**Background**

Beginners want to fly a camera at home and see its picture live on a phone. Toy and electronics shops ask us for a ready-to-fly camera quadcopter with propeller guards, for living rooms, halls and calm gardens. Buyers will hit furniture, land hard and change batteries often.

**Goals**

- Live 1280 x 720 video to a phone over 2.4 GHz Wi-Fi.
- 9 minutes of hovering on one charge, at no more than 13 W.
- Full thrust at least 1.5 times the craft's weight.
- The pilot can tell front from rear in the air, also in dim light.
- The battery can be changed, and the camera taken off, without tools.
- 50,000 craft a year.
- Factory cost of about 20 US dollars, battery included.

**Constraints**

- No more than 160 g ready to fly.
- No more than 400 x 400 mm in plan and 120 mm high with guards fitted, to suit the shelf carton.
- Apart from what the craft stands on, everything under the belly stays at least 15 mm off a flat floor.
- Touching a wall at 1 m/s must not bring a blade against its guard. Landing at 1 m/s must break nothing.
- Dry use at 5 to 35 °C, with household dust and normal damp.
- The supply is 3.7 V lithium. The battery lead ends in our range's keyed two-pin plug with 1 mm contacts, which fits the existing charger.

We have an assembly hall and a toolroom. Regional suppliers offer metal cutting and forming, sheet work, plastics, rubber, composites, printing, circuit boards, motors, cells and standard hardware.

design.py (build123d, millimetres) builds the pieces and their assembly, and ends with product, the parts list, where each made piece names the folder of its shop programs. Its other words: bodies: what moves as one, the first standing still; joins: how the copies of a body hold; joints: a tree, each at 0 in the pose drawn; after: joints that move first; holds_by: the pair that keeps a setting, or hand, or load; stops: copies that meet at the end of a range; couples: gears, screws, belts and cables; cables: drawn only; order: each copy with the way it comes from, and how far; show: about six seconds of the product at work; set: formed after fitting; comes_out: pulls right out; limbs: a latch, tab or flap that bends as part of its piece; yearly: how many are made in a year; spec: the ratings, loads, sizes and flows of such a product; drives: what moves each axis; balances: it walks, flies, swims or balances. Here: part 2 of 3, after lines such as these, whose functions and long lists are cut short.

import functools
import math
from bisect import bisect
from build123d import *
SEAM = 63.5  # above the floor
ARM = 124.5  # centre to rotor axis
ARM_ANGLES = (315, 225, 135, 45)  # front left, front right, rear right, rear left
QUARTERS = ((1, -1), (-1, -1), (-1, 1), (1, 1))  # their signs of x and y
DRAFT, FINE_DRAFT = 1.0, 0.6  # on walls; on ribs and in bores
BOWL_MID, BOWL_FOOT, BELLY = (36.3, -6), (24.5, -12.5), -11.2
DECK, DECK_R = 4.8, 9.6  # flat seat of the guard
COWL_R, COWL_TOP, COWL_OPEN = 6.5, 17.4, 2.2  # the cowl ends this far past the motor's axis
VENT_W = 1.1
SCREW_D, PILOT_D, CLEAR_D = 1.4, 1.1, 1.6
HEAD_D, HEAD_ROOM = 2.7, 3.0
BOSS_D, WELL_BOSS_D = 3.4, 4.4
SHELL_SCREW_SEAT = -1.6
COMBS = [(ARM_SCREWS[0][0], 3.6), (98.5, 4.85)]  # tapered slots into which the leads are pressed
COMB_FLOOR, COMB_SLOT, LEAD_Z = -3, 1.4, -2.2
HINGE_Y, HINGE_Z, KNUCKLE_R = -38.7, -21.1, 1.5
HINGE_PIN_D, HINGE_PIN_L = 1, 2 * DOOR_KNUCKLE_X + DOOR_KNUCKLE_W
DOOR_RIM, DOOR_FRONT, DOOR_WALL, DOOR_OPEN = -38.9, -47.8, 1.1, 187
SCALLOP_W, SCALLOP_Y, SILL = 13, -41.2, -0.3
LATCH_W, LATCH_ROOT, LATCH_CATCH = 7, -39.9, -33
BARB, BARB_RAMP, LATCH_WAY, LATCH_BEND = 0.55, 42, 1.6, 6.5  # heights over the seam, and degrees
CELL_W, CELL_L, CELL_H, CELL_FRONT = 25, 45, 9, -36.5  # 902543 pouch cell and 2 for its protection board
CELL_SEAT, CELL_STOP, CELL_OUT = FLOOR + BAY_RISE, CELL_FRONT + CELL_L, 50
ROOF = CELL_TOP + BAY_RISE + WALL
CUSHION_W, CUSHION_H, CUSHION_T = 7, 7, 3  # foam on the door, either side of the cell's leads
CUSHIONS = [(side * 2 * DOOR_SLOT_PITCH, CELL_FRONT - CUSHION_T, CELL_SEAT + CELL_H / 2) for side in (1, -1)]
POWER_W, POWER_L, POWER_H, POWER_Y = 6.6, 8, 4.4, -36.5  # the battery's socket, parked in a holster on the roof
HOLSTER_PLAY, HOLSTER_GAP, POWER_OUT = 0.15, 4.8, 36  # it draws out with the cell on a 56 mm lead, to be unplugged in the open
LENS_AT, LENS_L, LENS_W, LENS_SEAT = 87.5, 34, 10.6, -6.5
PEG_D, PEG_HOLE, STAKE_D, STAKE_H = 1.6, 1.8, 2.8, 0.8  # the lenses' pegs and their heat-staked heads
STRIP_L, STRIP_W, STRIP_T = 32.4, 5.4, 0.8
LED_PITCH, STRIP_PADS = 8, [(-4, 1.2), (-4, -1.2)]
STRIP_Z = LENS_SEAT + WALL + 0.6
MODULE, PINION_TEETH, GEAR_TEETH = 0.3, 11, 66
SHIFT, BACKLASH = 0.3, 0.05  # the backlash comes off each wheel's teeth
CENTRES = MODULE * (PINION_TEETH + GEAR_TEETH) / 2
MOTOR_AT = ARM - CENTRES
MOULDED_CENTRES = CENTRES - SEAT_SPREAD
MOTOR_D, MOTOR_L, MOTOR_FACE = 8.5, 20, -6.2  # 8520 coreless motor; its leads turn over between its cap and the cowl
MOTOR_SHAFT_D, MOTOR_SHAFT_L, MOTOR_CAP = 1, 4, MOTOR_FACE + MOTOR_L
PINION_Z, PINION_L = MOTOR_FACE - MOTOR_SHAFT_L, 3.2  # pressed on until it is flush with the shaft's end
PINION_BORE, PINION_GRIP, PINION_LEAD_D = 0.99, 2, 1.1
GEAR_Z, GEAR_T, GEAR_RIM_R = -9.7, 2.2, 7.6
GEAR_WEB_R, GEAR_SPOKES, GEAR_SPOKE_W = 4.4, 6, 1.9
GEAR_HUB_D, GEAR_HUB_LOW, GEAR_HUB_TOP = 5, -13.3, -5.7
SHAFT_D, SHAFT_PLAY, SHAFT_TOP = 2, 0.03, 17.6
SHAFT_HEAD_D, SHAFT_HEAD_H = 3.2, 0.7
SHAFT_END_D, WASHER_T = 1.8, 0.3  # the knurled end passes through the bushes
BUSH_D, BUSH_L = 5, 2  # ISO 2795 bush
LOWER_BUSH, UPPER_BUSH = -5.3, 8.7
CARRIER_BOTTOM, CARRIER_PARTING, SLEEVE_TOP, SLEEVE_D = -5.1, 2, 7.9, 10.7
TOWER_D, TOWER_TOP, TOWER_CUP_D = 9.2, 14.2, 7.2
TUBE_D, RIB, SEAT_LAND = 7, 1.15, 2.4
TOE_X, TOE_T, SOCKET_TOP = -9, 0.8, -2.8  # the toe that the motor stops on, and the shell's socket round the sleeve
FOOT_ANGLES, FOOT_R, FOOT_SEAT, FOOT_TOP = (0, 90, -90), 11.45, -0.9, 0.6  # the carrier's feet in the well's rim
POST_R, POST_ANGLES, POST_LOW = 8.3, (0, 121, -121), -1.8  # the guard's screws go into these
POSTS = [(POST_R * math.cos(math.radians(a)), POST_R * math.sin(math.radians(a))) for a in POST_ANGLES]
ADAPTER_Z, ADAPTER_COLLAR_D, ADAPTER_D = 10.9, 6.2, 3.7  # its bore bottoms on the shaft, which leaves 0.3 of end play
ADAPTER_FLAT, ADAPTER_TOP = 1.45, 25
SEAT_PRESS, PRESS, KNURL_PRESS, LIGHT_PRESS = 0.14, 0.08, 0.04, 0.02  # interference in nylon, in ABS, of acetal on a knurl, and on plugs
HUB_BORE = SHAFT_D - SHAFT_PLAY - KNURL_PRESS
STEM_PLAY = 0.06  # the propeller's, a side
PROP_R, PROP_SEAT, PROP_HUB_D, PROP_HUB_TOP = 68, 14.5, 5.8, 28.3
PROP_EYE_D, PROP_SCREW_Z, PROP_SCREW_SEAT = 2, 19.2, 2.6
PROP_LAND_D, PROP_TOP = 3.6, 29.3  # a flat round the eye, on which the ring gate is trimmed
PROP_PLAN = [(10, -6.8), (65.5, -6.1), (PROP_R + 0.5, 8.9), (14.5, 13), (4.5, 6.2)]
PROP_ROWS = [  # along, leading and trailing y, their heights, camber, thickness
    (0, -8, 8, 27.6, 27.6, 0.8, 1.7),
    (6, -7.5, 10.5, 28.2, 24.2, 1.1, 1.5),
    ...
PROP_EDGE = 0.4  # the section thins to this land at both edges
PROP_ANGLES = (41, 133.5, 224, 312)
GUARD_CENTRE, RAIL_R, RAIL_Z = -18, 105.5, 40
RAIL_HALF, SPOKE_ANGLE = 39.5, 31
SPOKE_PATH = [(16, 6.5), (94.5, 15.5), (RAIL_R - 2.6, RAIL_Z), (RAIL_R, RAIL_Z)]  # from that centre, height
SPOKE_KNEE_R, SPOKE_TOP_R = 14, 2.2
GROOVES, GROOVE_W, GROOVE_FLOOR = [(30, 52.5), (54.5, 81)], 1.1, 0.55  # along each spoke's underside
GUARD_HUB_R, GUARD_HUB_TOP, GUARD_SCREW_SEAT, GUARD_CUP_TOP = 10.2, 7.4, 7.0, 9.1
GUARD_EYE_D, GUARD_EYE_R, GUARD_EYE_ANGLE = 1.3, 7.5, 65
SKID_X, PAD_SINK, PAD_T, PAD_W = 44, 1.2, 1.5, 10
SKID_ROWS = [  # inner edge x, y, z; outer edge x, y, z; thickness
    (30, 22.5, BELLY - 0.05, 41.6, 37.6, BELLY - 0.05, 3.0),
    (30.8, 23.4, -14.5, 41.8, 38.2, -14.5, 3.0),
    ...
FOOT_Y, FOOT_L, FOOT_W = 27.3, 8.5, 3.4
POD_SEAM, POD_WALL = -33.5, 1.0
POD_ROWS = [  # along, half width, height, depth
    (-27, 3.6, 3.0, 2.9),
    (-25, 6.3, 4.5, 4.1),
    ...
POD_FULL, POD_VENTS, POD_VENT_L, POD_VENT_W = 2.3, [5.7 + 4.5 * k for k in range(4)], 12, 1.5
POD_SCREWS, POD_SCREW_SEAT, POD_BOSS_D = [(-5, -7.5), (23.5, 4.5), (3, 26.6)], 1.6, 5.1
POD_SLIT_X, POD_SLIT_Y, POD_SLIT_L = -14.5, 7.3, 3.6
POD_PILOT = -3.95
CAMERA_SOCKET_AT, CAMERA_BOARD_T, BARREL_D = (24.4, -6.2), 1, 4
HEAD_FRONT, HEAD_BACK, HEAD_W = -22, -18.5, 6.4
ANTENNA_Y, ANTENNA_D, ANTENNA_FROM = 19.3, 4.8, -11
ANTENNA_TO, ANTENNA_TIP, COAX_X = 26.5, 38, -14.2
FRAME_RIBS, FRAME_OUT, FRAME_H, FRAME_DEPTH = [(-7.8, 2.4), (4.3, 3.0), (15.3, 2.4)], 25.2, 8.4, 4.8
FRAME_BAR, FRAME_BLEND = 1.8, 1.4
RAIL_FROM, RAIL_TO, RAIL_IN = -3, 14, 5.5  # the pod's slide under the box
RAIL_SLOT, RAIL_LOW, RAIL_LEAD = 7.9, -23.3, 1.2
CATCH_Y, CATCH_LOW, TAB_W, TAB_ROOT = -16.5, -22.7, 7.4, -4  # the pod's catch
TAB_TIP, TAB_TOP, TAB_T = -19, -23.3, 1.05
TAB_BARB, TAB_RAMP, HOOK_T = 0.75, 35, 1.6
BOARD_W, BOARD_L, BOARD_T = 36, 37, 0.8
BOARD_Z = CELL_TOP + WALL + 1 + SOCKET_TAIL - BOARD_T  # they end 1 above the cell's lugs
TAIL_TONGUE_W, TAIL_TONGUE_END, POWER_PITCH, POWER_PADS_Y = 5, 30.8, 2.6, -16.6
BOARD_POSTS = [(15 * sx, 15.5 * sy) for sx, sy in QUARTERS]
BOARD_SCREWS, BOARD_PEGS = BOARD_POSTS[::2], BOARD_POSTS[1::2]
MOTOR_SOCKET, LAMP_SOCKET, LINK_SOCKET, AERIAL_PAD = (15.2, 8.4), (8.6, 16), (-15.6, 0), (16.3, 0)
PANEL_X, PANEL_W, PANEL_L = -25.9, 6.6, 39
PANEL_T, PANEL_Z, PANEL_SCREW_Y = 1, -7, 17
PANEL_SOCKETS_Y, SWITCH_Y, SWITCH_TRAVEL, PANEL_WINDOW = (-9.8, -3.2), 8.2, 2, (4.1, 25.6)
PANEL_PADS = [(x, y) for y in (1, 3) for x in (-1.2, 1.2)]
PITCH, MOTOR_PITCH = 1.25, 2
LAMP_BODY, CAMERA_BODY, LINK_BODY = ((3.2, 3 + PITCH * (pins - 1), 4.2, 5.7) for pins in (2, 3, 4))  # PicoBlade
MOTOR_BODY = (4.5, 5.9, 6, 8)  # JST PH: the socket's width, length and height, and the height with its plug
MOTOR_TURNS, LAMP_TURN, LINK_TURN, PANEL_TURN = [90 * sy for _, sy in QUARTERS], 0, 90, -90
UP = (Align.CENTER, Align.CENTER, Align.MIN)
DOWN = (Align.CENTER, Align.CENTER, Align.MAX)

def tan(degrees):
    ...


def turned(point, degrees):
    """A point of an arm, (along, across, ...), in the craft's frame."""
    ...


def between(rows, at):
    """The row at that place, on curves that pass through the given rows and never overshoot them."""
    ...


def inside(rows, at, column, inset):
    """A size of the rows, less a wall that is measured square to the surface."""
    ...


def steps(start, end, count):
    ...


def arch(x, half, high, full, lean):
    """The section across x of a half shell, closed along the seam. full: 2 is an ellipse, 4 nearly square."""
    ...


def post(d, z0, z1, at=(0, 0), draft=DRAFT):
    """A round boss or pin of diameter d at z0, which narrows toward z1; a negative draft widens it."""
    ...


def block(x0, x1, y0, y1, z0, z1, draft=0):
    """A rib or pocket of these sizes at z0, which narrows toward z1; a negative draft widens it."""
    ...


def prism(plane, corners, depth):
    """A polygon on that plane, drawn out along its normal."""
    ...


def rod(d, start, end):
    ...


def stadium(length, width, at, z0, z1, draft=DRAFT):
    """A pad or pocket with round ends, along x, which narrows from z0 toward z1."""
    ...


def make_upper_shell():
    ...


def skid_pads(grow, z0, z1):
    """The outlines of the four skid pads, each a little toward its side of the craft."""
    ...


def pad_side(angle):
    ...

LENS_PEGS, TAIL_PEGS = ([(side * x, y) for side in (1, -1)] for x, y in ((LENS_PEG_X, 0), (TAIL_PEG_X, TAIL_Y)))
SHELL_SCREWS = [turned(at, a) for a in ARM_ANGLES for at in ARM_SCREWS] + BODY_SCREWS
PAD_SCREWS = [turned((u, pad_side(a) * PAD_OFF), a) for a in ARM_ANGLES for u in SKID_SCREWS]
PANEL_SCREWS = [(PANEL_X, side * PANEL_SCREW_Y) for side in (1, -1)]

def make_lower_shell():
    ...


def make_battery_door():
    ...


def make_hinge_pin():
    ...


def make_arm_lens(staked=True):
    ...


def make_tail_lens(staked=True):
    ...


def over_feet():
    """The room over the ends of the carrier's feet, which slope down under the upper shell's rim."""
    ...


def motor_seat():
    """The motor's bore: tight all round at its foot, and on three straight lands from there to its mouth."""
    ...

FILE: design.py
def make_carrier():
    """Motor sleeve and shaft tower in one, about the rotor's axis."""
    motor, mid = (-MOULDED_CENTRES, 0), CARRIER_PARTING
    with BuildPart() as carrier:
        add([post(TUBE_D + 0.15, mid, CARRIER_BOTTOM, draft=FINE_DRAFT), post(TOWER_D + 0.1, mid, TOWER_TOP, draft=FINE_DRAFT)])
        add([post(SLEEVE_D, mid, z, motor, FINE_DRAFT) for z in (CARRIER_BOTTOM, SLEEVE_TOP)])
        # Lead-ins for the upper shell's keyhole
        for at, top, d in (((0, 0), TOWER_TOP, TOWER_D), (motor, SLEEVE_TOP, SLEEVE_D)):
            add(post(d + 0.4, top - 1, top, at, 0) - post(d + 0.2, top - 1, top, at, 28), mode=Mode.SUBTRACT)
        add([block(-MOULDED_CENTRES + 4.6, -3, -0.7, 0.7, mid, z, FINE_DRAFT) for z in (CARRIER_BOTTOM, SLEEVE_TOP - 1)])
        for angle in POST_ANGLES:
            add(Rot(0, 0, angle) * post(BOSS_D + 0.1, mid, POST_LOW, (POST_R, 0), FINE_DRAFT))
            add(Rot(0, 0, angle) * block(3, POST_R, -RIB / 2, RIB / 2, mid, POST_LOW, FINE_DRAFT))
        add([Rot(0, 0, angle) * block(3, FOOT_R, -RIB / 2, RIB / 2, mid, FOOT_SEAT, FINE_DRAFT) for angle in FOOT_ANGLES])
        add(over_feet(), mode=Mode.SUBTRACT)
        # Motor seat with its lead-in, a toe that the can stops on, and a slit for the leads
        add(post(SLEEVE_D - 0.3, CARRIER_BOTTOM, MOTOR_FACE - TOE_T, motor) & block(TOE_X, 0, -6, 6, 0, -10))
        add([motor_seat(), post(MOTOR_D + 0.3, SLEEVE_TOP, SLEEVE_TOP - 0.6, motor, 25)], mode=Mode.SUBTRACT)
        add(block(-MOULDED_CENTRES - 7, -MOULDED_CENTRES, -1.3, 1.3, mid, SLEEVE_TOP + 1, -DRAFT), mode=Mode.SUBTRACT)
        # Bush seats, the way between them and the cup round the adapter
        add(post(BUSH_D - SEAT_PRESS, CARRIER_BOTTOM, LOWER_BUSH + BUSH_L, draft=0), mode=Mode.SUBTRACT)
        add(post(BUSH_D - SEAT_PRESS, UPPER_BUSH, TOWER_TOP, draft=0), mode=Mode.SUBTRACT)
        add([post(BUSH_D - 0.6, mid, z, draft=-DRAFT) for z in (LOWER_BUSH + BUSH_L, UPPER_BUSH)], mode=Mode.SUBTRACT)
        add(post(TOWER_CUP_D, TOWER_TOP, UPPER_BUSH + BUSH_L - 0.2), mode=Mode.SUBTRACT)
        add([post(PILOT_D, mid, POST_LOW, at, 0) for at in POSTS], mode=Mode.SUBTRACT)
    return carrier.part


def teeth(count, shift):
    """The outline of a spur wheel with 20 degree involute teeth, one of them on +x."""
    pitch, alpha = MODULE * count / 2, math.radians(20)
    base, tip, root = pitch * math.cos(alpha), pitch + MODULE * (1 + shift), pitch - MODULE * (1.25 - shift)
    involute = lambda a: math.tan(a) - a
    half = lambda r: (MODULE * (math.pi / 2 + 2 * shift * math.tan(alpha)) - BACKLASH) / (2 * pitch) + involute(alpha) - involute(math.acos(min(base / r, 1)))
    with BuildSketch() as wheel:
        with BuildLine():
            for k in range(count):
                at = lambda r, side, k=k: turned((r, 0), 360 * k / count + side * math.degrees(half(r)))
                start = max(base, root)
                for side in (1, -1):
                    ThreePointArc(at(start, side), at((start + tip) / 2, side), at(tip, side))
                    if root < base:
                        Line(at(root, side), at(start, side))
                Line(at(tip, -1), at(tip, 1))
                Line(at(root, 1), at(root, -1, k + 1))
        make_face()
    return wheel.sketch


def make_main_gear():
    with BuildPart() as gear:
        with BuildSketch(Plane.XY.offset(GEAR_Z)):
            add(teeth(GEAR_TEETH, -SHIFT))
            with BuildSketch(mode=Mode.SUBTRACT):
                Circle(GEAR_RIM_R)
                Circle(GEAR_WEB_R, mode=Mode.SUBTRACT)
                with PolarLocations(GEAR_RIM_R / 2, GEAR_SPOKES, 30):
                    Rectangle(GEAR_RIM_R + 1, GEAR_SPOKE_W, mode=Mode.SUBTRACT)
        extrude(amount=GEAR_T)
        add([post(GEAR_HUB_D, GEAR_Z, GEAR_HUB_LOW, draft=2), post(GEAR_HUB_D, GEAR_Z + GEAR_T, GEAR_HUB_TOP, draft=2)])
        add(post(GEAR_RIM_R * 2 + 1, GEAR_Z + GEAR_T, GEAR_Z + 1.3, draft=5) - post(GEAR_HUB_D + 0.6, GEAR_Z, GEAR_HUB_TOP, draft=0),
            mode=Mode.SUBTRACT)
        add([post(HUB_BORE, GEAR_HUB_LOW, GEAR_HUB_TOP, draft=0), post(HUB_BORE + 0.6, GEAR_HUB_LOW, GEAR_HUB_LOW + 0.4, draft=45)],
            mode=Mode.SUBTRACT)
    return gear.part


def make_pinion():
    with BuildPart() as pinion:
        extrude(teeth(PINION_TEETH, SHIFT), amount=PINION_L, dir=(0, 0, 1))
        add([post(PINION_BORE, 0, PINION_L, draft=0), post(PINION_LEAD_D, PINION_GRIP, PINION_L, draft=0)], mode=Mode.SUBTRACT)
    return pinion.part


SHAFT_R, SHAFT_L, SHAFT_STEP = (SHAFT_D - SHAFT_PLAY) / 2, SHAFT_TOP - GEAR_HUB_LOW, ADAPTER_Z - GEAR_HUB_LOW
SHAFT_PROFILE = [(0, -SHAFT_HEAD_H), (SHAFT_HEAD_D / 2 - 0.25, -SHAFT_HEAD_H), (SHAFT_HEAD_D / 2, 0.25 - SHAFT_HEAD_H),
                 (SHAFT_HEAD_D / 2, 0), (SHAFT_R + 0.15, 0), (SHAFT_R, 0.15),
                 (SHAFT_R, SHAFT_STEP), (SHAFT_END_D / 2, SHAFT_STEP + 0.3), (SHAFT_END_D / 2, SHAFT_L - 0.4),
                 (SHAFT_END_D / 2 - 0.2, SHAFT_L), (0, SHAFT_L)]


def make_rotor_shaft():
    with BuildPart() as shaft:
        with BuildSketch(Plane.XZ):
            Polygon(*SHAFT_PROFILE, align=None)
        revolve(axis=Axis.Z)
    return shaft.part


def keyed_stem(grow, z1):
    """The adapter's stem: round where the shaft is in it, and above that with a flat toward the cross screw."""
    with BuildPart() as stem:
        add(post(ADAPTER_D + 2 * grow, PROP_SEAT, z1, draft=FINE_DRAFT))
        add(block(-3, 3, -4, -ADAPTER_FLAT - grow, SHAFT_TOP + 4 * grow, z1 + 1, -FINE_DRAFT), mode=Mode.SUBTRACT)
    return stem.part


def make_adapter():
    with BuildPart() as adapter:
        add(post(ADAPTER_COLLAR_D, PROP_SEAT, PROP_SEAT - 1, draft=0))
        add(post(GEAR_HUB_D - 0.6, PROP_SEAT - 1, ADAPTER_Z))
        add(keyed_stem(0, ADAPTER_TOP))
        chamfer(adapter.faces().sort_by(Axis.Z)[-1].edges(), 0.3)
        add([post(SHAFT_END_D - KNURL_PRESS, ADAPTER_Z, SHAFT_TOP, draft=0), post(SHAFT_D + 0.4, ADAPTER_Z, ADAPTER_Z + 0.4, draft=45)],
            mode=Mode.SUBTRACT)
        add(rod(PILOT_D, (0, -3, PROP_SCREW_Z), (0, 3, PROP_SCREW_Z)), mode=Mode.SUBTRACT)
    return adapter.part


def blade_rows():
    """Sections of both blades from tip to tip: x, then y and z of each edge, camber and thickness."""
    rows = [(-x, -y1, -y0, z1, z0, camber, thick) for x, y0, y1, z0, z1, camber, thick in PROP_ROWS[:0:-1]] + PROP_ROWS
    return [between(rows, x) for x in steps(rows[0][0], rows[-1][0], 40)]


def make_propeller_cw():
    with BuildPart() as prop:
        for x, y0, y1, z0, z1, camber, thick in blade_rows():
            with BuildSketch(Plane.YZ.offset(x)):
                with BuildLine():
                    for side in (1, -1):
                        edge = side * PROP_EDGE / 2
                        Bezier((y0, z0 + edge), ((y0 + y1) / 2, (z0 + z1) / 2 + 2 * camber + side * thick - edge), (y1, z1 + edge))
                    for y, z in ((y0, z0), (y1, z1)):
                        Line((y, z - PROP_EDGE / 2), (y, z + PROP_EDGE / 2))
                make_face()
        loft()
        with BuildSketch() as plan:
            Polygon(*PROP_PLAN, *((-x, -y) for x, y in PROP_PLAN), align=None)
            fillet(plan.vertices().filter_by(lambda v: abs(v.X) > 12), 3)
            fillet(plan.vertices().filter_by(lambda v: abs(v.X) < 6), 6)
        extrude(amount=35, mode=Mode.INTERSECT)
        add([post(PROP_HUB_D - 0.15, PROP_SEAT, PROP_HUB_TOP, draft=-FINE_DRAFT), post(PROP_LAND_D, PROP_TOP, PROP_HUB_TOP, draft=-30)])
        add(keyed_stem(STEM_PLAY, ADAPTER_TOP + 1.5), mode=Mode.SUBTRACT)
        add(post(PROP_EYE_D, ADAPTER_TOP, 35, draft=0), mode=Mode.SUBTRACT)
        add([rod(CLEAR_D, (0, 0, PROP_SCREW_Z), (0, -4, PROP_SCREW_Z)),
             rod(HEAD_ROOM, (0, -PROP_SCREW_SEAT, PROP_SCREW_Z), (0, -4, PROP_SCREW_Z))], mode=Mode.SUBTRACT)
    return prop.part


def make_propeller_ccw():
    with BuildPart() as prop:
        add(make_propeller_cw())
        mirror(about=Plane.XZ, mode=Mode.REPLACE)
    return prop.part


def spoke_line(start):
    """A spoke's centre line in x and z, from that distance off the guard's centre."""
    (r0, z0), (r1, z1) = SPOKE_PATH[:2]
    with BuildLine() as line:
        FilletPolyline([(r, 0, z) for r, z in [(start, z0 + (z1 - z0) * (start - r0) / (r1 - r0)), *SPOKE_PATH[1:]]],
                       radius=[SPOKE_KNEE_R, SPOKE_TOP_R])
    return line.wire()


def oval(centre, long, short, full=2.0):
    """A closed section from its two half axes, which needn't be square to each other."""
    swell = lambda v: math.copysign(abs(round(v, 9)) ** (2 / full), v)
    turns = steps(math.pi / 4, 2.25 * math.pi, 16)
    points = [centre + long * swell(math.cos(t)) + short * swell(math.sin(t)) for t in turns]
    way = lambda t: (short * math.cos(t) - long * math.sin(t)) * (math.pi / 8)
    hair = 0.005  # a corner too slight to see, which keeps a loft from twisting
    return Wire([Edge.make_spline(points[k:k + 5], [way(turns[k] + hair), way(turns[k + 4] - hair)], parameters=[0, 1, 2, 3, 4],
                                  scale=False) for k in range(0, 16, 4)])


def bar(path, sizes, across):
    """An oval rod along a path; sizes: (share of the length, size along across, size square to it)."""
    across = Vector(across)
    return Solid.make_loft([oval(path @ t, across * (a / 2), (path % t).cross(across) * (b / 2)) for t, a, b in sizes])


def spoke(start):
    path = spoke_line(start)
    sizes = [(0, 3.0, 3.4), (0.55, 2.8, 3.2), (0.72, 2.3, 2.7), (0.9, 1.7, 1.9), (0.96, 1.8, 1.5), (1, 3.2, 1.2)]
    (r0, z0), (r1, z1) = SPOKE_PATH[:2]
    floor = Pos(r0, 0, z0) * Rot(0, -math.degrees(math.atan2(z1 - z0, r1 - r0)), 0)
    grooves = [floor * stadium(b - a, GROOVE_W, ((a + b) / 2 - r0, 0), -GROOVE_FLOOR, -3, -8) for a, b in GROOVES]
    return bar(path, [between(sizes, t) for t in steps(0, 1, 64)], (0, 1, 0)).cut(*grooves)


def rail_line():
    """The rail's centre line about the guard's centre, with its hooked ends."""
    with BuildLine() as line:
        arc = CenterArc((0, 0, RAIL_Z), RAIL_R, -RAIL_HALF + 1, 2 * RAIL_HALF - 2)
        for end, way in ((0, -1), (1, 1)):
            hook = JernArc(arc @ end, (arc % end) * way, 4.5, way * 58)
            Line(hook @ 1, hook @ 1 + (hook % 1) * 3)
    return line.wire()

def make_guard():
    path, centre = rail_line(), Pos(GUARD_CENTRE, 0, 0)
    sizes = [(0, 1.5, 1.5), (0.15, 1.9, 2.1), (0.5, 2.2, 3.1), (0.85, 1.9, 2.1), (1, 1.5, 1.5)]
    with BuildPart() as guard:
        add(post(2 * GUARD_HUB_R, DECK, GUARD_HUB_TOP, draft=0))
        for room in (post(TOWER_D + 0.5, 0, 10, draft=0), post(2 * COWL_R, 0, 10, (-CENTRES, 0), 0), block(-CENTRES, 0, -3, 3, 0, 10),
                     block(-12, -7.4, -12, 12, 0, 10)):
            add(room, mode=Mode.SUBTRACT)
        with BuildSketch(Plane.XY.offset(DECK)):  # cored from below
            Circle(GUARD_HUB_R - 1)
            Circle(TOWER_D / 2 + 1.5, mode=Mode.SUBTRACT)
            split(bisect_by=Plane.YZ.offset(0.5))
        extrude(amount=GUARD_HUB_TOP - DECK - 1.1, mode=Mode.SUBTRACT)
        add([post(HEAD_ROOM + 1.6, DECK, GUARD_CUP_TOP, at) for at in POSTS])
        add(centre * bar(path, [between(sizes, t) for t in steps(0, 1, 80)], (0, 0, 1)))
        add(centre * spoke(POST_R - GUARD_CENTRE))
        add([centre * Rot(0, 0, side * SPOKE_ANGLE) * spoke(SPOKE_PATH[0][0] + 0.5) for side in (1, -1)])
        add([post(CLEAR_D, 0, 10, at, 0) for at in POSTS], mode=Mode.SUBTRACT)
        add([post(HEAD_ROOM, GUARD_SCREW_SEAT, 10, at, 0) for at in POSTS], mode=Mode.SUBTRACT)
        add([post(GUARD_EYE_D, 0, 10, turned((GUARD_EYE_R, 0), side * GUARD_EYE_ANGLE), 0) for side in (1, -1)], mode=Mode.SUBTRACT)
    return guard.part


def skid_rows():
    """The skid's sections at even steps, from the rear pad round to the front one."""
    rows = SKID_ROWS + [(a, -b, c, d, -e, f, t) for a, b, c, d, e, f, t in SKID_ROWS[-2::-1]]
    run = [0]
    for a, b in zip(rows, rows[1:]):
        run.append(run[-1] + math.dist(a[3:6], b[3:6]))
    return [between([(s, *row) for s, row in zip(run, rows)], s)[1:] for s in steps(0, run[-1], 64)]


def make_skid():
    rings = [oval((Vector(r[:3]) + Vector(r[3:6])) / 2, (Vector(r[3:6]) - Vector(r[:3])) / 2, Vector(r[6] / 2, 0, 0), 2.15)
             for r in skid_rows()]
    with BuildPart() as skid:
        add([pad for pad in skid_pads(0, BELLY - 2, BELLY + PAD_SINK) if pad.center().X > 0])
        split(bisect_by=pad_underside())
        add(Solid.make_loft(rings))
        for side in (1, -1):
            add(block(SKID_X - FOOT_W / 2, SKID_X + FOOT_W / 2, side * FOOT_Y - FOOT_L / 2, side * FOOT_Y + FOOT_L / 2, 2.2 - SEAM, -SEAM,
                      5))
        add([post(CLEAR_D, BELLY - 0.8, BELLY + 2, at, 0) for at in PAD_SCREWS if at[0] > 0], mode=Mode.SUBTRACT)
    return skid.part


def pad_underside():
    """The skid pads' lower face, which leans for draft."""
    return Plane((33, 0, BELLY + PAD_SINK - PAD_T), x_dir=(0, 1, 0), z_dir=(tan(0.6), 0, 1))


@functools.cache
def pod_body(side, inset):
    """The pod's top (1) or bottom (-1) skin, or the room inside it."""
    x0, x1 = POD_ROWS[0][0] + inset, POD_ROWS[-1][0] - inset
    places = [x0 + (x1 - x0) * (0.3 * t + 0.7 * (1 - math.cos(math.pi * t)) / 2) for t in steps(0, 1, 26)]
    return Solid.make_loft([arch(x, inside(POD_ROWS, x, 1, inset), side * inside(POD_ROWS, x, 2 if side > 0 else 3, inset), POD_FULL, 3)
                            for x in places])


def antenna_frame(side):
    """Half of the frame beside the pod: three ribs, a bar that blends into them and a screw boss with a round end."""
    high = side * (FRAME_H if side > 0 else FRAME_DEPTH)
    with BuildPart() as frame:
        for x, width in FRAME_RIBS:
            with BuildPart():
                add(block(x - width / 2, x + width / 2, 6, FRAME_OUT, 0, high, 2))
                fillet(edges().filter_by(lambda e: abs(e.center().Z - high) < 0.01).sort_by(Axis.Y)[-1], abs(high) - 0.8)
        with BuildSketch():
            with Locations((FRAME_RIBS[0][0], FRAME_OUT - 0.2)):
                Rectangle(FRAME_RIBS[-1][0] - FRAME_RIBS[0][0], FRAME_BAR + FRAME_BLEND, align=(Align.MIN, Align.MAX))
            for (x0, w0), (x1, w1) in zip(FRAME_RIBS, FRAME_RIBS[1:]):
                with Locations((x0 + w0 / 2 - 0.1, FRAME_OUT - 0.2 - FRAME_BAR)):
                    RectangleRounded(x1 - x0 - (w0 + w1) / 2 + 0.2, 4 * FRAME_BLEND, FRAME_BLEND, align=(Align.MIN, Align.MAX),
                                     mode=Mode.SUBTRACT)
        extrude(amount=side * 1.6)
        with BuildPart():
            add(post(POD_BOSS_D + 0.1, 0, 4.6 if side > 0 else POD_PILOT - POD_WALL, POD_SCREWS[2]))
            fillet(edges().sort_by(Axis.Z)[-1 if side > 0 else 0], 0.5 if side > 0 else FRAME_BLEND)
    return frame.part


def pod_seats(grow):
    """The round seats in the pod's seam: for the lens, the antenna and its lead."""
    nose = POD_ROWS[0][0]
    return [rod(BARREL_D + 0.1 + grow, (nose - 1, 0, 0), (nose + 2.5, 0, 0)),
            rod(ANTENNA_D - PRESS + grow, (ANTENNA_FROM, ANTENNA_Y, 0), (ANTENNA_TO, ANTENNA_Y, 0)),
            rod(1.5 + grow, (COAX_X, 10, 0), (COAX_X, 14, 0))]


def pod_half(side):
    """What the pod's halves share: skin, frame, the ribs round the camera head, and the seats of lens and antenna."""
    with BuildPart() as posts:
        for at in POD_SCREWS[:2]:
            add(post(POD_BOSS_D if side > 0 else BOSS_D + 0.4, side * CAMERA_BOARD_T / 2, side * 12, at, -DRAFT))
        if side < 0:
            add(block(HEAD_BACK + 0.1, HEAD_BACK + 1.2, -4, 4, -1.2, -9, -DRAFT))
        add(block(HEAD_FRONT + 1, HEAD_FRONT + 2, -4, 4, side * (HEAD_W / 2 + 0.05), side * 9, -DRAFT))
        for y in (1, -1):
            add(block(HEAD_FRONT - 1.25, HEAD_FRONT - 0.15, y * (BARREL_D / 2 + 0.2), y * 9, side * 0.2, side * 9, -DRAFT))
            add(block(HEAD_FRONT - 0.5, HEAD_BACK - 0.8, y * (HEAD_W / 2 + 0.15), y * (HEAD_W / 2 + 1.25), side * 1.2, side * 9, -DRAFT))
        add(pod_body(side, POD_WALL / 2), mode=Mode.INTERSECT)
    with BuildPart() as half:
        add(pod_body(side, 0))
        add(antenna_frame(side))
        add(pod_body(side, POD_WALL), mode=Mode.SUBTRACT)
        add(posts.part)
        add(pod_seats(0), mode=Mode.SUBTRACT)
    return half.part


def pod_windows():
    """Openings in the pod's roof through which the core forms the undersides of its hooks and tab."""
    hook, tab = RAIL_LOW + 1 - POD_SEAM, TAB_TOP - TAB_T - POD_SEAM
    return [block(RAIL_FROM + 3, RAIL_TO - 0.1, side * (RAIL_IN - 0.2), side * (RAIL_SLOT - 0.2), hook, 7)
            for side in (1, -1)] + [block(TAB_TIP, TAB_ROOT, -TAB_W / 2, TAB_W / 2, tab, 4)]


def make_pod_top():
    hook, tab = RAIL_LOW + 1 - POD_SEAM, TAB_TOP - POD_SEAM
    with BuildPart() as top:
        add(pod_half(1))
        add(pod_windows(), mode=Mode.SUBTRACT)
        for side in (1, -1):  # hooks that slide into the rails
            add(block(RAIL_FROM + 3, RAIL_TO - 0.1, side * (RAIL_IN - 1.3), side * (RAIL_IN - 0.2), 9.1, hook + HOOK_T))
            end, inner, outer = RAIL_TO - 0.1, RAIL_IN - 0.2, RAIL_SLOT - 0.2
            plan = [(RAIL_FROM + 3, inner), (end, inner), (end, outer - RAIL_LEAD), (end - 2 * RAIL_LEAD, outer), (RAIL_FROM + 3, outer)]
            add(prism(Plane.XY.offset(hook), [(x, side * y) for x, y in plan], HOOK_T))
        with BuildSketch(Plane.XY.offset(3)):
            with Locations((POD_SLIT_X, POD_SLIT_Y), (POD_SLIT_X, -POD_SLIT_Y)):
                SlotOverall(POD_SLIT_L, VENT_W, rotation=90)
        extrude(amount=6, mode=Mode.SUBTRACT)
        with BuildSketch(Plane.XZ):  # spring tab, whose barb clicks behind the catch and lets go at a firm pull
            barb, crest = CATCH_LOW - POD_SEAM + TAB_BARB, CATCH_Y + 0.1 + TAB_BARB / tan(TAB_RAMP)
            Polygon((TAB_ROOT + 2.5, 8.5), (TAB_ROOT + 2.3, tab), (crest + 3.3, tab), (crest + 0.4, barb), (crest, barb),
                    (crest - (barb - tab) / tan(TAB_RAMP), tab), (TAB_TIP, tab),
                    (TAB_TIP, tab - TAB_T), (TAB_ROOT, tab - TAB_T), (TAB_ROOT, 8.3), align=None)
        extrude(amount=TAB_W / 2 - 0.05, both=True)
        add([post(HEAD_ROOM, POD_SCREW_SEAT, 12, at, -FINE_DRAFT) for at in POD_SCREWS], mode=Mode.SUBTRACT)
        add([post(CLEAR_D, -1, POD_SCREW_SEAT, at, 0) for at in POD_SCREWS], mode=Mode.SUBTRACT)
    return top.part


def make_pod_bottom():
    with BuildPart() as bottom:
        add(pod_half(-1))
        with BuildSketch(Plane.XY.offset(-4)):
            with Locations([(x, 0) for x in POD_VENTS]):
                SlotOverall(POD_VENT_L, POD_VENT_W, rotation=90)
        extrude(amount=-4, mode=Mode.SUBTRACT)
        with Locations((*CAMERA_SOCKET_AT, -1)):
            Box(CAMERA_BODY[0] + 0.4, CAMERA_BODY[1] + 0.4, 7, align=DOWN, mode=Mode.SUBTRACT)
        add([post(PILOT_D, 0, POD_PILOT, at, 0) for at in POD_SCREWS], mode=Mode.SUBTRACT)
    return bottom.part


def make_flight_board():
    with BuildPart() as board:
        with BuildSketch() as plan:
            Rectangle(BOARD_W, BOARD_L)
            Rectangle(TAIL_TONGUE_W, TAIL_TONGUE_END, align=(Align.CENTER, Align.MIN))
            fillet(plan.vertices(), 1.5)
            with Locations(BOARD_POSTS):
                Circle(CLEAR_D / 2, mode=Mode.SUBTRACT)
        extrude(amount=BOARD_T)
    return board.part


def make_socket_board():
    with BuildPart() as board:
        with BuildSketch():
            RectangleRounded(PANEL_W, PANEL_L, 1.5)
            with Locations((0, PANEL_SCREW_Y), (0, -PANEL_SCREW_Y)):
                Circle(CLEAR_D / 2, mode=Mode.SUBTRACT)
        extrude(amount=PANEL_T)
    return board.part


def make_led_strip():
    with BuildPart() as strip:
        with BuildSketch():
            RectangleRounded(STRIP_L, STRIP_W, 1.5)
            with Locations(LENS_PEGS):
                Circle(STAKE_D / 2 + 0.2, mode=Mode.SUBTRACT)
        extrude(amount=STRIP_T)
    return strip.part


# ---- Bought parts: outlines without threads, pins or contacts


def make_screw(length):
    with BuildPart() as screw:
        with BuildSketch(Plane.XZ):
            Polygon((0, -length), (0.15, -length), (SCREW_D / 2, 1.12 - length), (SCREW_D / 2, 0), (HEAD_D / 2, 0), (HEAD_D / 2, 0.67),
                    (0.95, 1.16), (0, 1.16), align=None)
        revolve(axis=Axis.Z)
        add([block(-0.75, 0.75, -0.17, 0.17, 0.5, 2), block(-0.17, 0.17, -0.75, 0.75, 0.5, 2)], mode=Mode.SUBTRACT)
    return screw.part


def make_motor_can():
    with BuildPart() as can:
        Cylinder(MOTOR_D / 2, MOTOR_L, align=UP)
        chamfer(can.edges().filter_by(GeomType.CIRCLE), 0.3)
        Hole(MOTOR_SHAFT_D / 2 + 0.02)  # open in the cap, where an anvil pin backs the shaft while the pinion is pressed on
    return can.part


def make_motor_armature():
    with BuildPart() as armature:
        add(post(MOTOR_SHAFT_D, -MOTOR_SHAFT_L, MOTOR_L - 2.1, draft=0))
    return armature.part


def make_bush():
    with BuildPart() as bush:
        Cylinder(BUSH_D / 2, BUSH_L, align=UP)
        chamfer(bush.edges().filter_by(GeomType.CIRCLE), 0.2)
        Hole(SHAFT_D / 2)
    return bush.part


def make_thrust_washer():
    with BuildPart() as washer:
        Cylinder(2.5, WASHER_T, align=UP)
        Hole(1.1)
    return washer.part


def make_battery():
    with BuildPart() as cell:
        Box(CELL_W, CELL_L, CELL_H, align=(Align.CENTER, Align.MIN, Align.MIN))
        fillet(cell.edges().filter_by(Axis.Y), 1.5)
    return cell.part


def make_cushion():
    with BuildPart() as cushion:
        Box(CUSHION_W, CUSHION_T, CUSHION_H, align=(Align.CENTER, Align.MIN, Align.CENTER))
    return cushion.part


def make_battery_socket():
    with BuildPart() as socket:
        Box(POWER_W, POWER_L, POWER_H, align=(Align.CENTER, Align.MIN, Align.MIN))
        add([block(-2.6, 2.6, 0, 5, 0.7, 3.3), block(-0.6, 0.6, 0, 5, 3.3, 3.9)], mode=Mode.SUBTRACT)
    return socket.part


def make_battery_plug():
    with BuildPart() as plug:
        add([block(-2.6 - LIGHT_PRESS / 2, 2.6 + LIGHT_PRESS / 2, -4, 5, 0.7 - LIGHT_PRESS / 2, 3.3 + LIGHT_PRESS / 2),
             block(-0.5, 0.5, -4, 5, 3.3, 3.8), block(-3.1, 3.1, -4, -3, 0.7, 3.3)])
    return plug.part


def make_socket(width, length, height, _):
    with BuildPart() as socket:
        Box(width, length, height, align=UP)
        add([block(0.6 - width / 2, width / 2 - 0.6, 0.55 - length / 2, length / 2 - 0.55, 1.2, height), block(0, width, -1, 1, 2, height)],
            mode=Mode.SUBTRACT)
    return socket.part


def make_plug(width, length, _, top):
    """The plug of a socket of these sizes, with its key."""
    x, y = (width + LIGHT_PRESS) / 2 - 0.6, (length + LIGHT_PRESS) / 2 - 0.55
    with BuildPart() as plug:
        add([block(-x, x, -y, y, 1.2, top), block(0, x + 0.5, -0.9, 0.9, 2.1, top)])
    return plug.part


def make_control_aerial():
    with BuildPart() as aerial:
        with BuildLine():
            FilletPolyline((0, 0, 0), (0, 0, 15), (-15, 0, 21), radius=6)
        with BuildSketch():
            Circle(0.4)
        sweep()
    return aerial.part


def make_switch_body():
    with BuildPart() as body:
        Box(3.7, 8.5, 3.5, align=UP)
        add([block(-0.8, 0.8, -0.75 - SWITCH_TRAVEL / 2, 0.75 + SWITCH_TRAVEL / 2, 3, 3.5), block(-1.3, 1.3, -3.5, 3.5, 1.4, 3)],
            mode=Mode.SUBTRACT)
    return body.part


def make_switch_slider():
    with BuildPart() as slider:
        add([block(-0.75, 0.75, -0.75, 0.75, 2.7, 5.5), block(-1.25, 1.25, -2.3, 2.3, 1.45, 2.95)])
    return slider.part


def make_camera_board():
    with BuildPart() as board:
        with BuildSketch() as plan:
            Polygon((-16.5, -6), (-8, -10.5), (23, -10.5), (26.5, -9.2), (26.5, 9.2), (23, 10.5), (-8, 10.5), (-16.5, 6), align=None)
            with Locations(POD_SCREWS[:2]):
                Circle(CLEAR_D / 2, mode=Mode.SUBTRACT)
        extrude(amount=CAMERA_BOARD_T / 2, both=True)
        add([block(3, 19, -8, 8, 0, 2.8), block(7, 17, -5, 5, 0, -1.7), block(-7, -1, -2, 6, 0, -1.7)])  # radio can, video chip, memory
    return board.part


def make_camera_head():
    with BuildPart() as head:
        add(block(HEAD_FRONT, HEAD_BACK, -HEAD_W / 2, HEAD_W / 2, -HEAD_W / 2, HEAD_W / 2))
        add(rod(BARREL_D, (HEAD_FRONT, 0, 0), (POD_ROWS[0][0] - 0.2, 0, 0)))
        add(rod(1.6, (POD_ROWS[0][0] + 0.2, 0, 0), (-28, 0, 0)), mode=Mode.SUBTRACT)
    return head.part


def make_antenna():
    with BuildPart() as antenna:
        add(rod(ANTENNA_D, (ANTENNA_FROM, 0, 0), (ANTENNA_TO, 0, 0)))
        add(rod(0.7, (ANTENNA_TO, 0, 0), (ANTENNA_TIP, 0, 0)))
    return antenna.part


# ---- Where things stand
craft = Pos(0, 0, SEAM)
arms = [craft * Rot(0, 0, angle) for angle in ARM_ANGLES]
rotors = [arm * Pos(ARM, 0, 0) for arm in arms]
motors = [arm * Pos(MOTOR_AT, 0, 0) for arm in arms]
props = [rotor * Rot(0, 0, blade - angle) for rotor, blade, angle in zip(rotors, PROP_ANGLES, ARM_ANGLES)]
stems = [prop * Rot(0, 0, 180 * (k % 2)) for k, prop in enumerate(props)]
pod = craft * Pos(0, 0, POD_SEAM) * Rot(0, 0, 90)
flip = Rot(180, 0, 0)
panel = craft * Pos(PANEL_X, 0, PANEL_Z + PANEL_T) * Rot(0, 180, 0)
strips = [arm * Pos(LENS_AT, 0, STRIP_Z + STRIP_T) * flip for arm in arms]
board_top, power = craft * Pos(0, 0, BOARD_Z + BOARD_T), craft * Pos(0, POWER_Y, ROOF)
# A socket's pins count up along its own y
sockets = [panel * Pos(0, y, PANEL_T) * Rot(0, 0, PANEL_TURN - 90) for y in PANEL_SOCKETS_Y]
sockets.append(pod * Pos(*CAMERA_SOCKET_AT, -CAMERA_BOARD_T / 2) * Rot(0, 180, 0))
link = board_top * Pos(*LINK_SOCKET) * Rot(0, 0, LINK_TURN - 90)
motor_sockets = [board_top * Pos(sx * MOTOR_SOCKET[0], sy * MOTOR_SOCKET[1]) * Rot(0, 0, turn - 90)
                 for (sx, sy), turn in zip(QUARTERS, MOTOR_TURNS)]
lamp_sockets = [board_top * Pos(sx * LAMP_SOCKET[0], sy * LAMP_SOCKET[1]) * Rot(0, 0, LAMP_TURN - 90) for sx, sy in QUARTERS]
pad_face = pad_underside()

NUMBERS = (1, 2, 3, 4)
CORNERS = ("front left", "front right", "rear right", "rear left")
HANDS = ("CW", "CCW", "CW", "CCW")  # a motor seen on its shaft, which points down, turns as its propeller does from above
MOTOR_LEADS = {"CW": ("red", "blue"), "CCW": ("white", "black")}  # plus, minus
CANS, ARMATURES = ([f"Motor {part} {hand}-{k // 2 + 1}" for k, hand in enumerate(HANDS)] for part in ("can", "armature"))
PROPELLERS = ("Front propeller CW-1", "Front propeller CCW-1", "Rear propeller CW-1", "Rear propeller CCW-1")
GREY, ORANGE, BLACK, WHITE, FROSTED = "#55565c plastic", "#ff7d0e plastic", "#1c1a19 plastic", "#f1eeea plastic", "#f2d9d0 plastic"
UPWARD, DOWNWARD = [0, 0, 1], [0, 0, -1]


def copies(name, first, last):
    return [f"{name}-{n}" for n in range(first, last + 1)]


def made(folder, material, finish):
    return {"folder": folder, "material": material, "finish": finish}


def connector(name, grams):
    return {"bought": name, "material": "PA6", "finish": WHITE, "grams": grams}


def spot(place, *point):
    return list((place * Pos(*point)).position)


def heading(place, *direction):
    return list(((place * Pos(*direction)).position - place.position).normalized())


def lead(d, colour, *points, bodies=()):
    """A wire; each point: a place, where in it, and which way the wire runs there. bodies: those of its first points, if not the frame."""
    return {"d": d, "finish": f"{colour} plastic",
            "through": [[body, spot(place, *p), heading(place, *w)] for body, (place, p, w) in zip([*bodies, *["frame"] * len(points)], points)]}


def into_plug(socket, body, pin, pins, pitch=PITCH, way=DOWNWARD):
    """Where a wire enters the back of a plug, at that pin."""
    return socket, (0, pitch * (pin - (pins + 1) / 2), body[-1]), way


def arm_leads(n):
    """An arm's motor pair and lamp pair, through the combs on either side of its bosses. The plus lead of each ends on pin 1."""
    arm, motor, side, inward = arms[n], motors[n], pad_side(ARM_ANGLES[n]), (-1, 0, 0)
    beside_can, bend = -MOTOR_D / 2 - 0.4, 2.25
    for pin, k, colour in zip((1, 2), (-side, side), MOTOR_LEADS[HANDS[n]]):
        root, down = Vector(-0.4, 2 * k, MOTOR_CAP), Vector(beside_can, 0.45 * k, MOTOR_CAP)
        yield lead(0.75, colour,
                   (motor, root, UPWARD), (motor, (root + down) / 2 + Vector(0, 0, bend), down - root), (motor, down, DOWNWARD),
                   (motor, (beside_can, 0.45 * k, CARRIER_PARTING + bend + 0.5), DOWNWARD),
                   (motor, (beside_can - bend, 0.45 * k, CARRIER_PARTING + 0.5), inward),
                   *((arm, (u, side * v + 0.38 * k, LEAD_Z), inward) for u, v in COMBS[::-1]),
                   (arm, (40, side * 4.8 + 0.45 * k, 2), (-1, 0, 0.3)), (arm, (22, side * 4.8 + 0.7 * k, 8), inward),
                   into_plug(motor_sockets[n], MOTOR_BODY, pin, 2, MOTOR_PITCH))
    for pin, pad, colour in zip((1, 2), STRIP_PADS, ("red", "black")):
        (u, v), k = COMBS[0], -math.copysign(1, pad[1])
        yield lead(0.6, colour,
                   (strips[n], (*pad, 0), DOWNWARD), (arm, (LENS_AT - 11, -side * v + 0.35 * k, LEAD_Z + 1), inward),
                   (arm, (u, -side * v + 0.35 * k, LEAD_Z), inward),
                   (arm, (40, -side * 5.2 + 0.4 * k, 1), (-1, 0, 0.2)), (arm, (22, -side * 5.2 + 0.5 * k, 5.5), inward),
                   into_plug(lamp_sockets[n], LAMP_BODY, pin, 2))


def body_leads():
    for x, colour in ((-POWER_PITCH / 2, "red"), (POWER_PITCH / 2, "black")):
        bend, plug_back, z = 5.2, -4, 2
        # Cell to its plug, in a half circle inside the door
        yield lead(1.6, colour, (power, (x, CELL_FRONT - POWER_Y, z - 2 * bend), (0, -1, 0)),
                   *((power, (x, plug_back - bend * math.sin(t), z - bend - bend * math.cos(t)), (0, -math.cos(t), math.sin(t)))
                     for t in steps(0, math.pi, 4)), bodies=["cell"] * 6)
        # Socket to the flight board, in a loop under the dome that pays out as the socket is drawn from its holster
        rise, run = 15, 7
        yield lead(1.6, colour, (power, (x, POWER_L, z), (0, 1, 0)), *((power, (x, POWER_L + bend, h), UPWARD) for h in (z + bend, rise)),
                   *((power, (x, POWER_L + 2 * bend + y, rise + bend), (0, 1, 0)) for y in (0, run)),
                   (power, (x, POWER_L + 3 * bend + run, rise), DOWNWARD),
                   (board_top, (x, POWER_PADS_Y, 0), DOWNWARD), bodies=["socket"])
    for pin, (x, y), colour in zip(NUMBERS, PANEL_PADS, ("orange", "black", "red", "yellow")):  # socket board to flight board
        yield lead(0.7, colour, (panel, (x, y, 0), DOWNWARD), (craft, (-20.5, PITCH * (pin - 2.5), 5.5), (1, 0, 0)),
                   into_plug(link, LINK_BODY, pin, 4))
    for pin, colour in ((1, "#7a1d14"), (2, "#201515"), (3, "#e8b923")):  # belly socket to camera: supply, ground, signal
        k = 2 - pin
        yield lead(0.75, colour, into_plug(sockets[1], CAMERA_BODY, pin, 3, way=UPWARD), (craft, (-32.5, -3.2 + 0.8 * k, -25), (0, 0.1, -1)),
                   (craft, (-28 - 0.5 * k, 11 + 0.6 * k, -37.5), (0.6, 0.8, -0.3)), (craft, (-12, 23 + 0.8 * k, -41.3), (1, 0.3, -0.1)),
                   (craft, (2.6 + PITCH * k, 24.6 + 0.8 * k, -43.1), (1, 0, 0)), into_plug(sockets[2], CAMERA_BODY, pin, 3))
    yield lead(0.9, "black", (pod, (ANTENNA_FROM, ANTENNA_Y, 0), (-1, 0, 0)), (pod, (COAX_X, ANTENNA_Y - 3.2, 0), (0, -1, 0)),
               (pod, (COAX_X, 11, 0), (0, -1, 0)), (pod, (COAX_X, 5, 1), (0, -1, 0)))
    yield lead(0.3, "orange", (pod, (HEAD_BACK, 0, 0.65), (1, 0, 0)), (pod, (HEAD_BACK + 4, 0, 0.65), (1, 0, 0)))


if __name__ == "__main__":
    carrier, bush, shaft, gear, washer, adapter = make_carrier(), make_bush(), make_rotor_shaft(), make_main_gear(), make_thrust_washer(), make_adapter()
    can, armature, pinion, cw, ccw = make_motor_can(), make_motor_armature(), make_pinion(), make_propeller_cw(), make_propeller_ccw()
    guard, skid, lens, strip, cushion = make_guard(), make_skid(), make_arm_lens(), make_led_strip(), make_cushion()
    socket, motor_socket, lamp_socket = make_socket(*CAMERA_BODY), make_socket(*MOTOR_BODY), make_socket(*LAMP_BODY)
    plug, motor_plug, lamp_plug = make_plug(*CAMERA_BODY), make_plug(*MOTOR_BODY), make_plug(*LAMP_BODY)
    screw4, screw5, screw8 = make_screw(4), make_screw(5), make_screw(8)

    assembly = Compound(children=[
        craft * make_lower_shell(),  # Lower shell-1
        craft * make_upper_shell(),  # Upper shell-1
        craft * make_battery_door(),  # Battery door-1
        craft * Pos(HINGE_PIN_L / 2, HINGE_Y, HINGE_Z) * Rot(0, -90, 0) * make_hinge_pin(),  # Hinge pin-1
        *[arm * Pos(LENS_AT, 0, LENS_SEAT) * lens for arm in arms],  # Arm lens
        craft * make_tail_lens(),  # Tail lens-1
        *[place * strip for place in strips[:2]],  # Green LED strip
        *[place * strip for place in strips[2:]],  # Red LED strip
        *[rotor * carrier for rotor in rotors],  # Carrier
        *[rotor * Pos(0, 0, z) * bush for z in (LOWER_BUSH, UPPER_BUSH) for rotor in rotors],  # Bush
        *[rotor * Pos(0, 0, GEAR_HUB_LOW) * shaft for rotor in rotors],  # Rotor shaft
        *[rotor * gear for rotor in rotors],  # Main gear
        *[rotor * Pos(0, 0, GEAR_HUB_TOP) * washer for rotor in rotors],  # Thrust washer
        *[stem * adapter for stem in stems],  # Propeller adapter
        *[motor * Pos(0, 0, MOTOR_FACE) * can for motor in motors[::2]],  # Motor can CW
        *[motor * Pos(0, 0, MOTOR_FACE) * can for motor in motors[1::2]],  # Motor can CCW
        *[motor * Pos(0, 0, MOTOR_FACE) * armature for motor in motors[::2]],  # Motor armature CW
        *[motor * Pos(0, 0, MOTOR_FACE) * armature for motor in motors[1::2]],  # Motor armature CCW
        *[motor * Pos(0, 0, PINION_Z) * Rot(0, 0, 180) * pinion for motor in motors],  # Pinion
        props[0] * cw,  # Front propeller CW-1
        props[1] * ccw,  # Front propeller CCW-1
        props[2] * cw,  # Rear propeller CW-1
        props[3] * ccw,  # Rear propeller CCW-1
        *[stem * Pos(0, -PROP_SCREW_SEAT, PROP_SCREW_Z) * Rot(90, 0, 0) * screw4 for stem in stems],  # Propeller screw
        *[rotor * guard for rotor in rotors],  # Guard
        *[rotor * Pos(*at, GUARD_SCREW_SEAT) * screw8 for rotor in rotors for at in POSTS],  # Guard screw
        *[craft * Rot(0, 0, angle) * skid for angle in (0, 180)],  # Skid
        *[craft * Pos(x, y, pad_face.origin.Z - (abs(x) - pad_face.origin.X) * tan(0.6)) * flip * screw5 for x, y in PAD_SCREWS],  # Skid screw
        *[craft * Pos(*at, SHELL_SCREW_SEAT) * flip * screw5 for at in SHELL_SCREWS],  # Shell screw
        craft * Pos(0, 0, BOARD_Z) * make_flight_board(),  # Flight board-1
        panel * make_socket_board(),  # Socket board-1
        *[craft * Pos(*at, z) * screw4 for z, places in ((BOARD_Z + BOARD_T, BOARD_SCREWS), (PANEL_Z + PANEL_T, PANEL_SCREWS)) for at in places],  # Board screw
        *[craft * Pos(*at) * cushion for at in CUSHIONS],  # Cushion
        *[place * motor_socket for place in motor_sockets],  # Motor socket
        *[place * motor_plug for place in motor_sockets],  # Motor plug
        *[place * lamp_socket for place in lamp_sockets],  # Lamp socket
        *[place * lamp_plug for place in lamp_sockets],  # Lamp plug
        link * make_socket(*LINK_BODY),  # Link socket-1
        link * make_plug(*LINK_BODY),  # Link plug-1
        board_top * Pos(*AERIAL_PAD) * make_control_aerial(),  # Control aerial-1
        *[place * socket for place in sockets],  # Camera socket
        *[place * plug for place in sockets[1:]],  # Camera plug
        panel * Pos(0, SWITCH_Y, PANEL_T) * make_switch_body(),  # Switch body-1
        panel * Pos(0, SWITCH_Y - SWITCH_TRAVEL / 2, PANEL_T) * make_switch_slider(),  # Switch slider-1
        craft * Pos(0, CELL_FRONT, CELL_SEAT) * make_battery(),  # Battery-1
        power * make_battery_socket(),  # Battery socket-1
        power * make_battery_plug(),  # Battery plug-1
        pod * make_pod_top(),  # Pod top-1
        pod * make_pod_bottom(),  # Pod bottom-1
        pod * make_camera_board(),  # Camera board-1
        pod * make_camera_head(),  # Camera head-1
        pod * Pos(0, ANTENNA_Y, 0) * make_antenna(),  # Antenna-1
        *[pod * Pos(*at, POD_SCREW_SEAT) * screw5 for at in POD_SCREWS],  # Pod screw
    ])

MOTORS = {hand: f"8520 coreless brushed motor 3.7 V 2 A, {hand}, {plus} lead plus, {minus} minus" for hand, (plus, minus) in MOTOR_LEADS.items()}
BOARD_SOCKETS = ["Link socket-1", *copies("Motor socket", 1, 4), *copies("Lamp socket", 1, 4)]

product = {
    "name": "Drone HD FPV camera quadcopter",
    "yearly": 50000,
    "pieces": {
        "Lower shell": made("lower_shell", "ABS", ORANGE),
        "Upper shell": made("upper_shell", "ABS", GREY),
        "Battery door": made("battery_door", "ABS", ORANGE),
        "Hinge pin": made("hinge_pin", "bolt steel 23MnB4", "nickel"),
        "Arm lens": {**made("arm_lens", "PC", FROSTED), "set": True},
        "Tail lens": {**made("tail_lens", "PC", FROSTED), "set": True},
        "Carrier": made("carrier", "PA6", ORANGE),
        "Rotor shaft": made("rotor_shaft", "bolt steel 23MnB4", "blackened steel"),
        "Main gear": made("main_gear", "acetal (POM)", "#eadfdb plastic"),
        "Pinion": made("pinion", "brass C360", "brass"),
        "Propeller adapter": made("adapter", "acetal (POM)", BLACK),
        "Front propeller CW": made("propeller_cw", "PP", "#ff9416 plastic"),
        "Front propeller CCW": made("propeller_ccw", "PP", "#ff9416 plastic"),
        "Rear propeller CW": made("propeller_cw", "PP", "#e4e1df plastic"),
        "Rear propeller CCW": made("propeller_ccw", "PP", "#e4e1df plastic"),
        "Guard": made("guard", "PP", BLACK),
        "Skid": made("skid", "PP", BLACK),
        "Pod top": made("pod_top", "ABS", WHITE),
        "Pod bottom": made("pod_bottom", "ABS", WHITE),
        "Flight board": made("flight_board", "FR4", "#1d6b3c plastic"),
        "Socket board": made("socket_board", "FR4", "#1d6b3c plastic"),
        "Green LED strip": made("led_strip_green", "FR4", WHITE),
        "Red LED strip": made("led_strip_red", "FR4", WHITE),
        # The bought parts' grams are estimates
        **{f"Motor can {hand}": {"bought": name, "material": "steel", "finish": "nickel", "grams": 4.8} for hand, name in MOTORS.items()},
        **{f"Motor armature {hand}": {"bought": name, "material": "steel", "finish": "steel"} for hand, name in MOTORS.items()},
        "Bush": {"bought": "oil-impregnated sintered bronze bush, ISO 2795, 2 x 5 x 2", "material": "sintered bronze", "finish": "bronze",
                 "grams": 0.22},
        "Thrust washer": {"bought": "NYLON M2"},
        "Propeller screw": {"bought": "TAPPING 1.4x4"},
        "Board screw": {"bought": "TAPPING 1.4x4"},
        "Shell screw": {"bought": "TAPPING 1.4x5"},
        "Skid screw": {"bought": "TAPPING 1.4x5"},
        "Pod screw": {"bought": "TAPPING 1.4x5"},
        "Guard screw": {"bought": "TAPPING 1.4x8"},
        "Battery": {"bought": "lithium polymer pouch pack 45 x 25 x 9, 3.7 V 730 mAh 25C, with protection board and thermistor",
                    "finish": "aluminium", "grams": 19},
        "Cushion": {"bought": "self-adhesive EVA foam pad 7 x 7 x 3", "material": "foam", "finish": "black rubber", "grams": 0.01},
        "Battery socket": connector("two-pin keyed in-line battery socket with 1 mm bullet contacts, 9 A", 0.25),
        "Battery plug": connector("two-pin keyed battery plug with 1 mm bullet contacts, 9 A", 0.2),
        "Motor socket": connector("JST PH two-pin keyed socket, 2 A", 0.12),
        "Motor plug": connector("JST PH two-pin keyed crimp plug, 2 A", 0.08),
        "Lamp socket": connector("PicoBlade two-pin keyed socket, 1 A", 0.05),
        "Lamp plug": connector("PicoBlade two-pin keyed crimp plug, 1 A", 0.03),
        "Link socket": connector("PicoBlade four-pin keyed socket, 1 A", 0.09),
        "Link plug": connector("PicoBlade four-pin keyed crimp plug, 1 A", 0.06),
        "Camera socket": connector("PicoBlade three-pin keyed socket, 1 A", 0.07),
        "Camera plug": connector("PicoBlade three-pin keyed crimp plug, 1 A", 0.05),
        "Control aerial": {"bought": "2.4 GHz quarter-wave wire antenna, 31 mm", "material": "copper", "finish": "grey plastic",
                           "grams": 0.04},
        "Switch body": {"bought": "slide switch SS12D00G2, 50 V 0.5 A", "material": "steel", "finish": "blackened steel", "grams": 0.25},
        "Switch slider": {"bought": "slide switch SS12D00G2, 50 V 0.5 A", "material": "PA6", "finish": BLACK, "grams": 0.03},
        "Camera board": {"bought": "2.4 GHz Wi-Fi video module, 1280 x 720, 3.7 V 1.3 W", "material": "FR4", "finish": "#16301c plastic",
                         "grams": 2.8},
        "Camera head": {"bought": "1.3 megapixel camera head with lens and flat lead", "finish": "#20232a plastic", "grams": 0.5},
        "Antenna": {"bought": "2.4 GHz sleeve dipole antenna with coaxial lead", "finish": BLACK, "grams": 1.2},
    },

    "bodies": {
        "frame": ["Lower shell-1"],
        "door": ["Battery door-1", *copies("Cushion", 1, 2)],
        "socket": ["Battery socket-1"],
        "switch": ["Switch slider-1"],
        "cell": ["Battery-1", "Battery plug-1"],
        **{f"{corner} rotor": [f"Rotor shaft-{n}", f"Main gear-{n}", f"Thrust washer-{n}", f"Propeller adapter-{n}", prop,
                               f"Propeller screw-{n}"] for n, corner, prop in zip(NUMBERS, CORNERS, PROPELLERS)},
        **{f"{corner} motor": [ARMATURES[n - 1], f"Pinion-{n}"] for n, corner in zip(NUMBERS, CORNERS)},
    },
    "joins": [
        *([f"{a}-{n}", f"{b}-{n}", "press"] for n in NUMBERS
          for a, b in (("Bush", "Carrier"), ("Main gear", "Rotor shaft"), ("Propeller adapter", "Rotor shaft"))),
        *([CANS[n - 1], f"Carrier-{n}", "press"] for n in NUMBERS),
        *([f"Pinion-{n}", ARMATURES[n - 1], "press"] for n in NUMBERS),
        *([f"Bush-{n + 4}", f"Carrier-{n}", "press"] for n in NUMBERS),
        ["Hinge pin-1", "Lower shell-1", "press"],
        *([copy, "Lower shell-1", "stake"] for copy in (*copies("Arm lens", 1, 4), "Tail lens-1")),
        *([copy, "Battery door-1", "glue"] for copy in copies("Cushion", 1, 2)),
        *([copy, "Socket board-1", "solder"] for copy in ("Camera socket-1", "Camera socket-2", "Switch body-1")),
        ["Camera socket-3", "Camera board-1", "solder"],
        *([copy, "Flight board-1", "solder"] for copy in (*BOARD_SOCKETS, "Control aerial-1")),
        # Plugs hold by their contacts' springs and a detent, and pull out by hand
        *([copy.replace("socket", "plug"), copy, "press"] for copy in BOARD_SOCKETS),
        ["Camera plug-1", "Camera socket-2", "press"],
        ["Camera plug-2", "Camera socket-3", "press"],
        ["Pod top-1", "Lower shell-1", "snap"],
    ],
    "joints": [
        *({"name": f"{corner} {part}", "type": "hinge", "on": "frame", "moves": f"{corner} {part}", "at": spot(place, 0, 0, 0),
           "axis": UPWARD}
          for part, places in (("rotor", rotors), ("motor", motors)) for corner, place in zip(CORNERS, places)),
        {"name": "door", "type": "hinge", "on": "frame", "moves": "door", "at": spot(craft, 0, HINGE_Y, HINGE_Z), "axis": [1, 0, 0],
         "range": [0, DOOR_OPEN],
         "after": {"latch": LATCH_BEND}, "holds_by": ["Battery door-1", "Upper shell-1"]},
        {"name": "switch", "type": "slide", "on": "frame", "moves": "switch", "at": spot(craft, PANEL_X, SWITCH_Y, BELLY),
         "axis": [0, 1, 0], "range": [0, SWITCH_TRAVEL],
         "holds_by": ["Switch slider-1", "Switch body-1"]},
        # A pull on the plug draws the cell and the mated socket out together, and plug and socket are parted in front of the mouth.
        # The plug hangs on the cell's leads
        {"name": "socket", "type": "slide", "on": "frame", "moves": "socket", "at": spot(power, 0, 0, POWER_H / 2),
         "axis": [0, -1, 0], "range": [0, POWER_OUT], "comes_out": True, "after": {"latch": LATCH_BEND, "door": DOOR_OPEN}},
        {"name": "cell", "type": "slide", "on": "socket", "moves": "cell", "at": spot(craft, 0, CELL_FRONT, CELL_SEAT + CELL_H / 2),
         "axis": [0, -1, 0], "range": [0, CELL_OUT], "comes_out": True,
         "after": {"latch": LATCH_BEND, "door": DOOR_OPEN}, "holds_by": ["Battery plug-1", "Battery socket-1"]},
    ],
    # The thumb also bows the door's top, which shares the latch's travel
    "limbs": [{"name": "latch", "of": "Battery door-1",
               "box": [[-LATCH_W / 2 - 0.2, LATCH_ROOT, -2], [LATCH_W / 2 + 0.2, LATCH_CATCH + 3.2, 1]],
               "at": spot(craft, 0, LATCH_ROOT, SILL - DOOR_WALL / 2), "axis": [-1, 0, 0], "range": [0, LATCH_BEND]}],
    "stops": [
        {"joint": "door", "at": DOOR_OPEN, "between": ["Battery door-1", "Lower shell-1"]},
        {"joint": "socket", "at": 0, "between": ["Battery socket-1", "Lower shell-1"]},
        {"joint": "cell", "at": 0, "between": ["Battery-1", "Lower shell-1"]},
        *({"joint": "switch", "at": end, "between": ["Switch slider-1", "Switch body-1"]} for end in (0, SWITCH_TRAVEL)),
    ],
    "couples": [{"follows": f"{corner} motor", "drive": f"{corner} rotor", "ratio": -GEAR_TEETH / PINION_TEETH,
                 "between": [f"Pinion-{n}", f"Main gear-{n}"]} for n, corner in zip(NUMBERS, CORNERS)],
    # Hovering asks 4.3 mN m at 4,050 rpm; full power gives 7 mN m and 1.6 times the weight in thrust
    "drives": [{"joint": f"{corner} rotor", "by": [CANS[n - 1], ARMATURES[n - 1]], "rated": 0.0045, "peak": 0.007, "speed": 36000}
               for n, corner in zip(NUMBERS, CORNERS)],
    "balances": True,
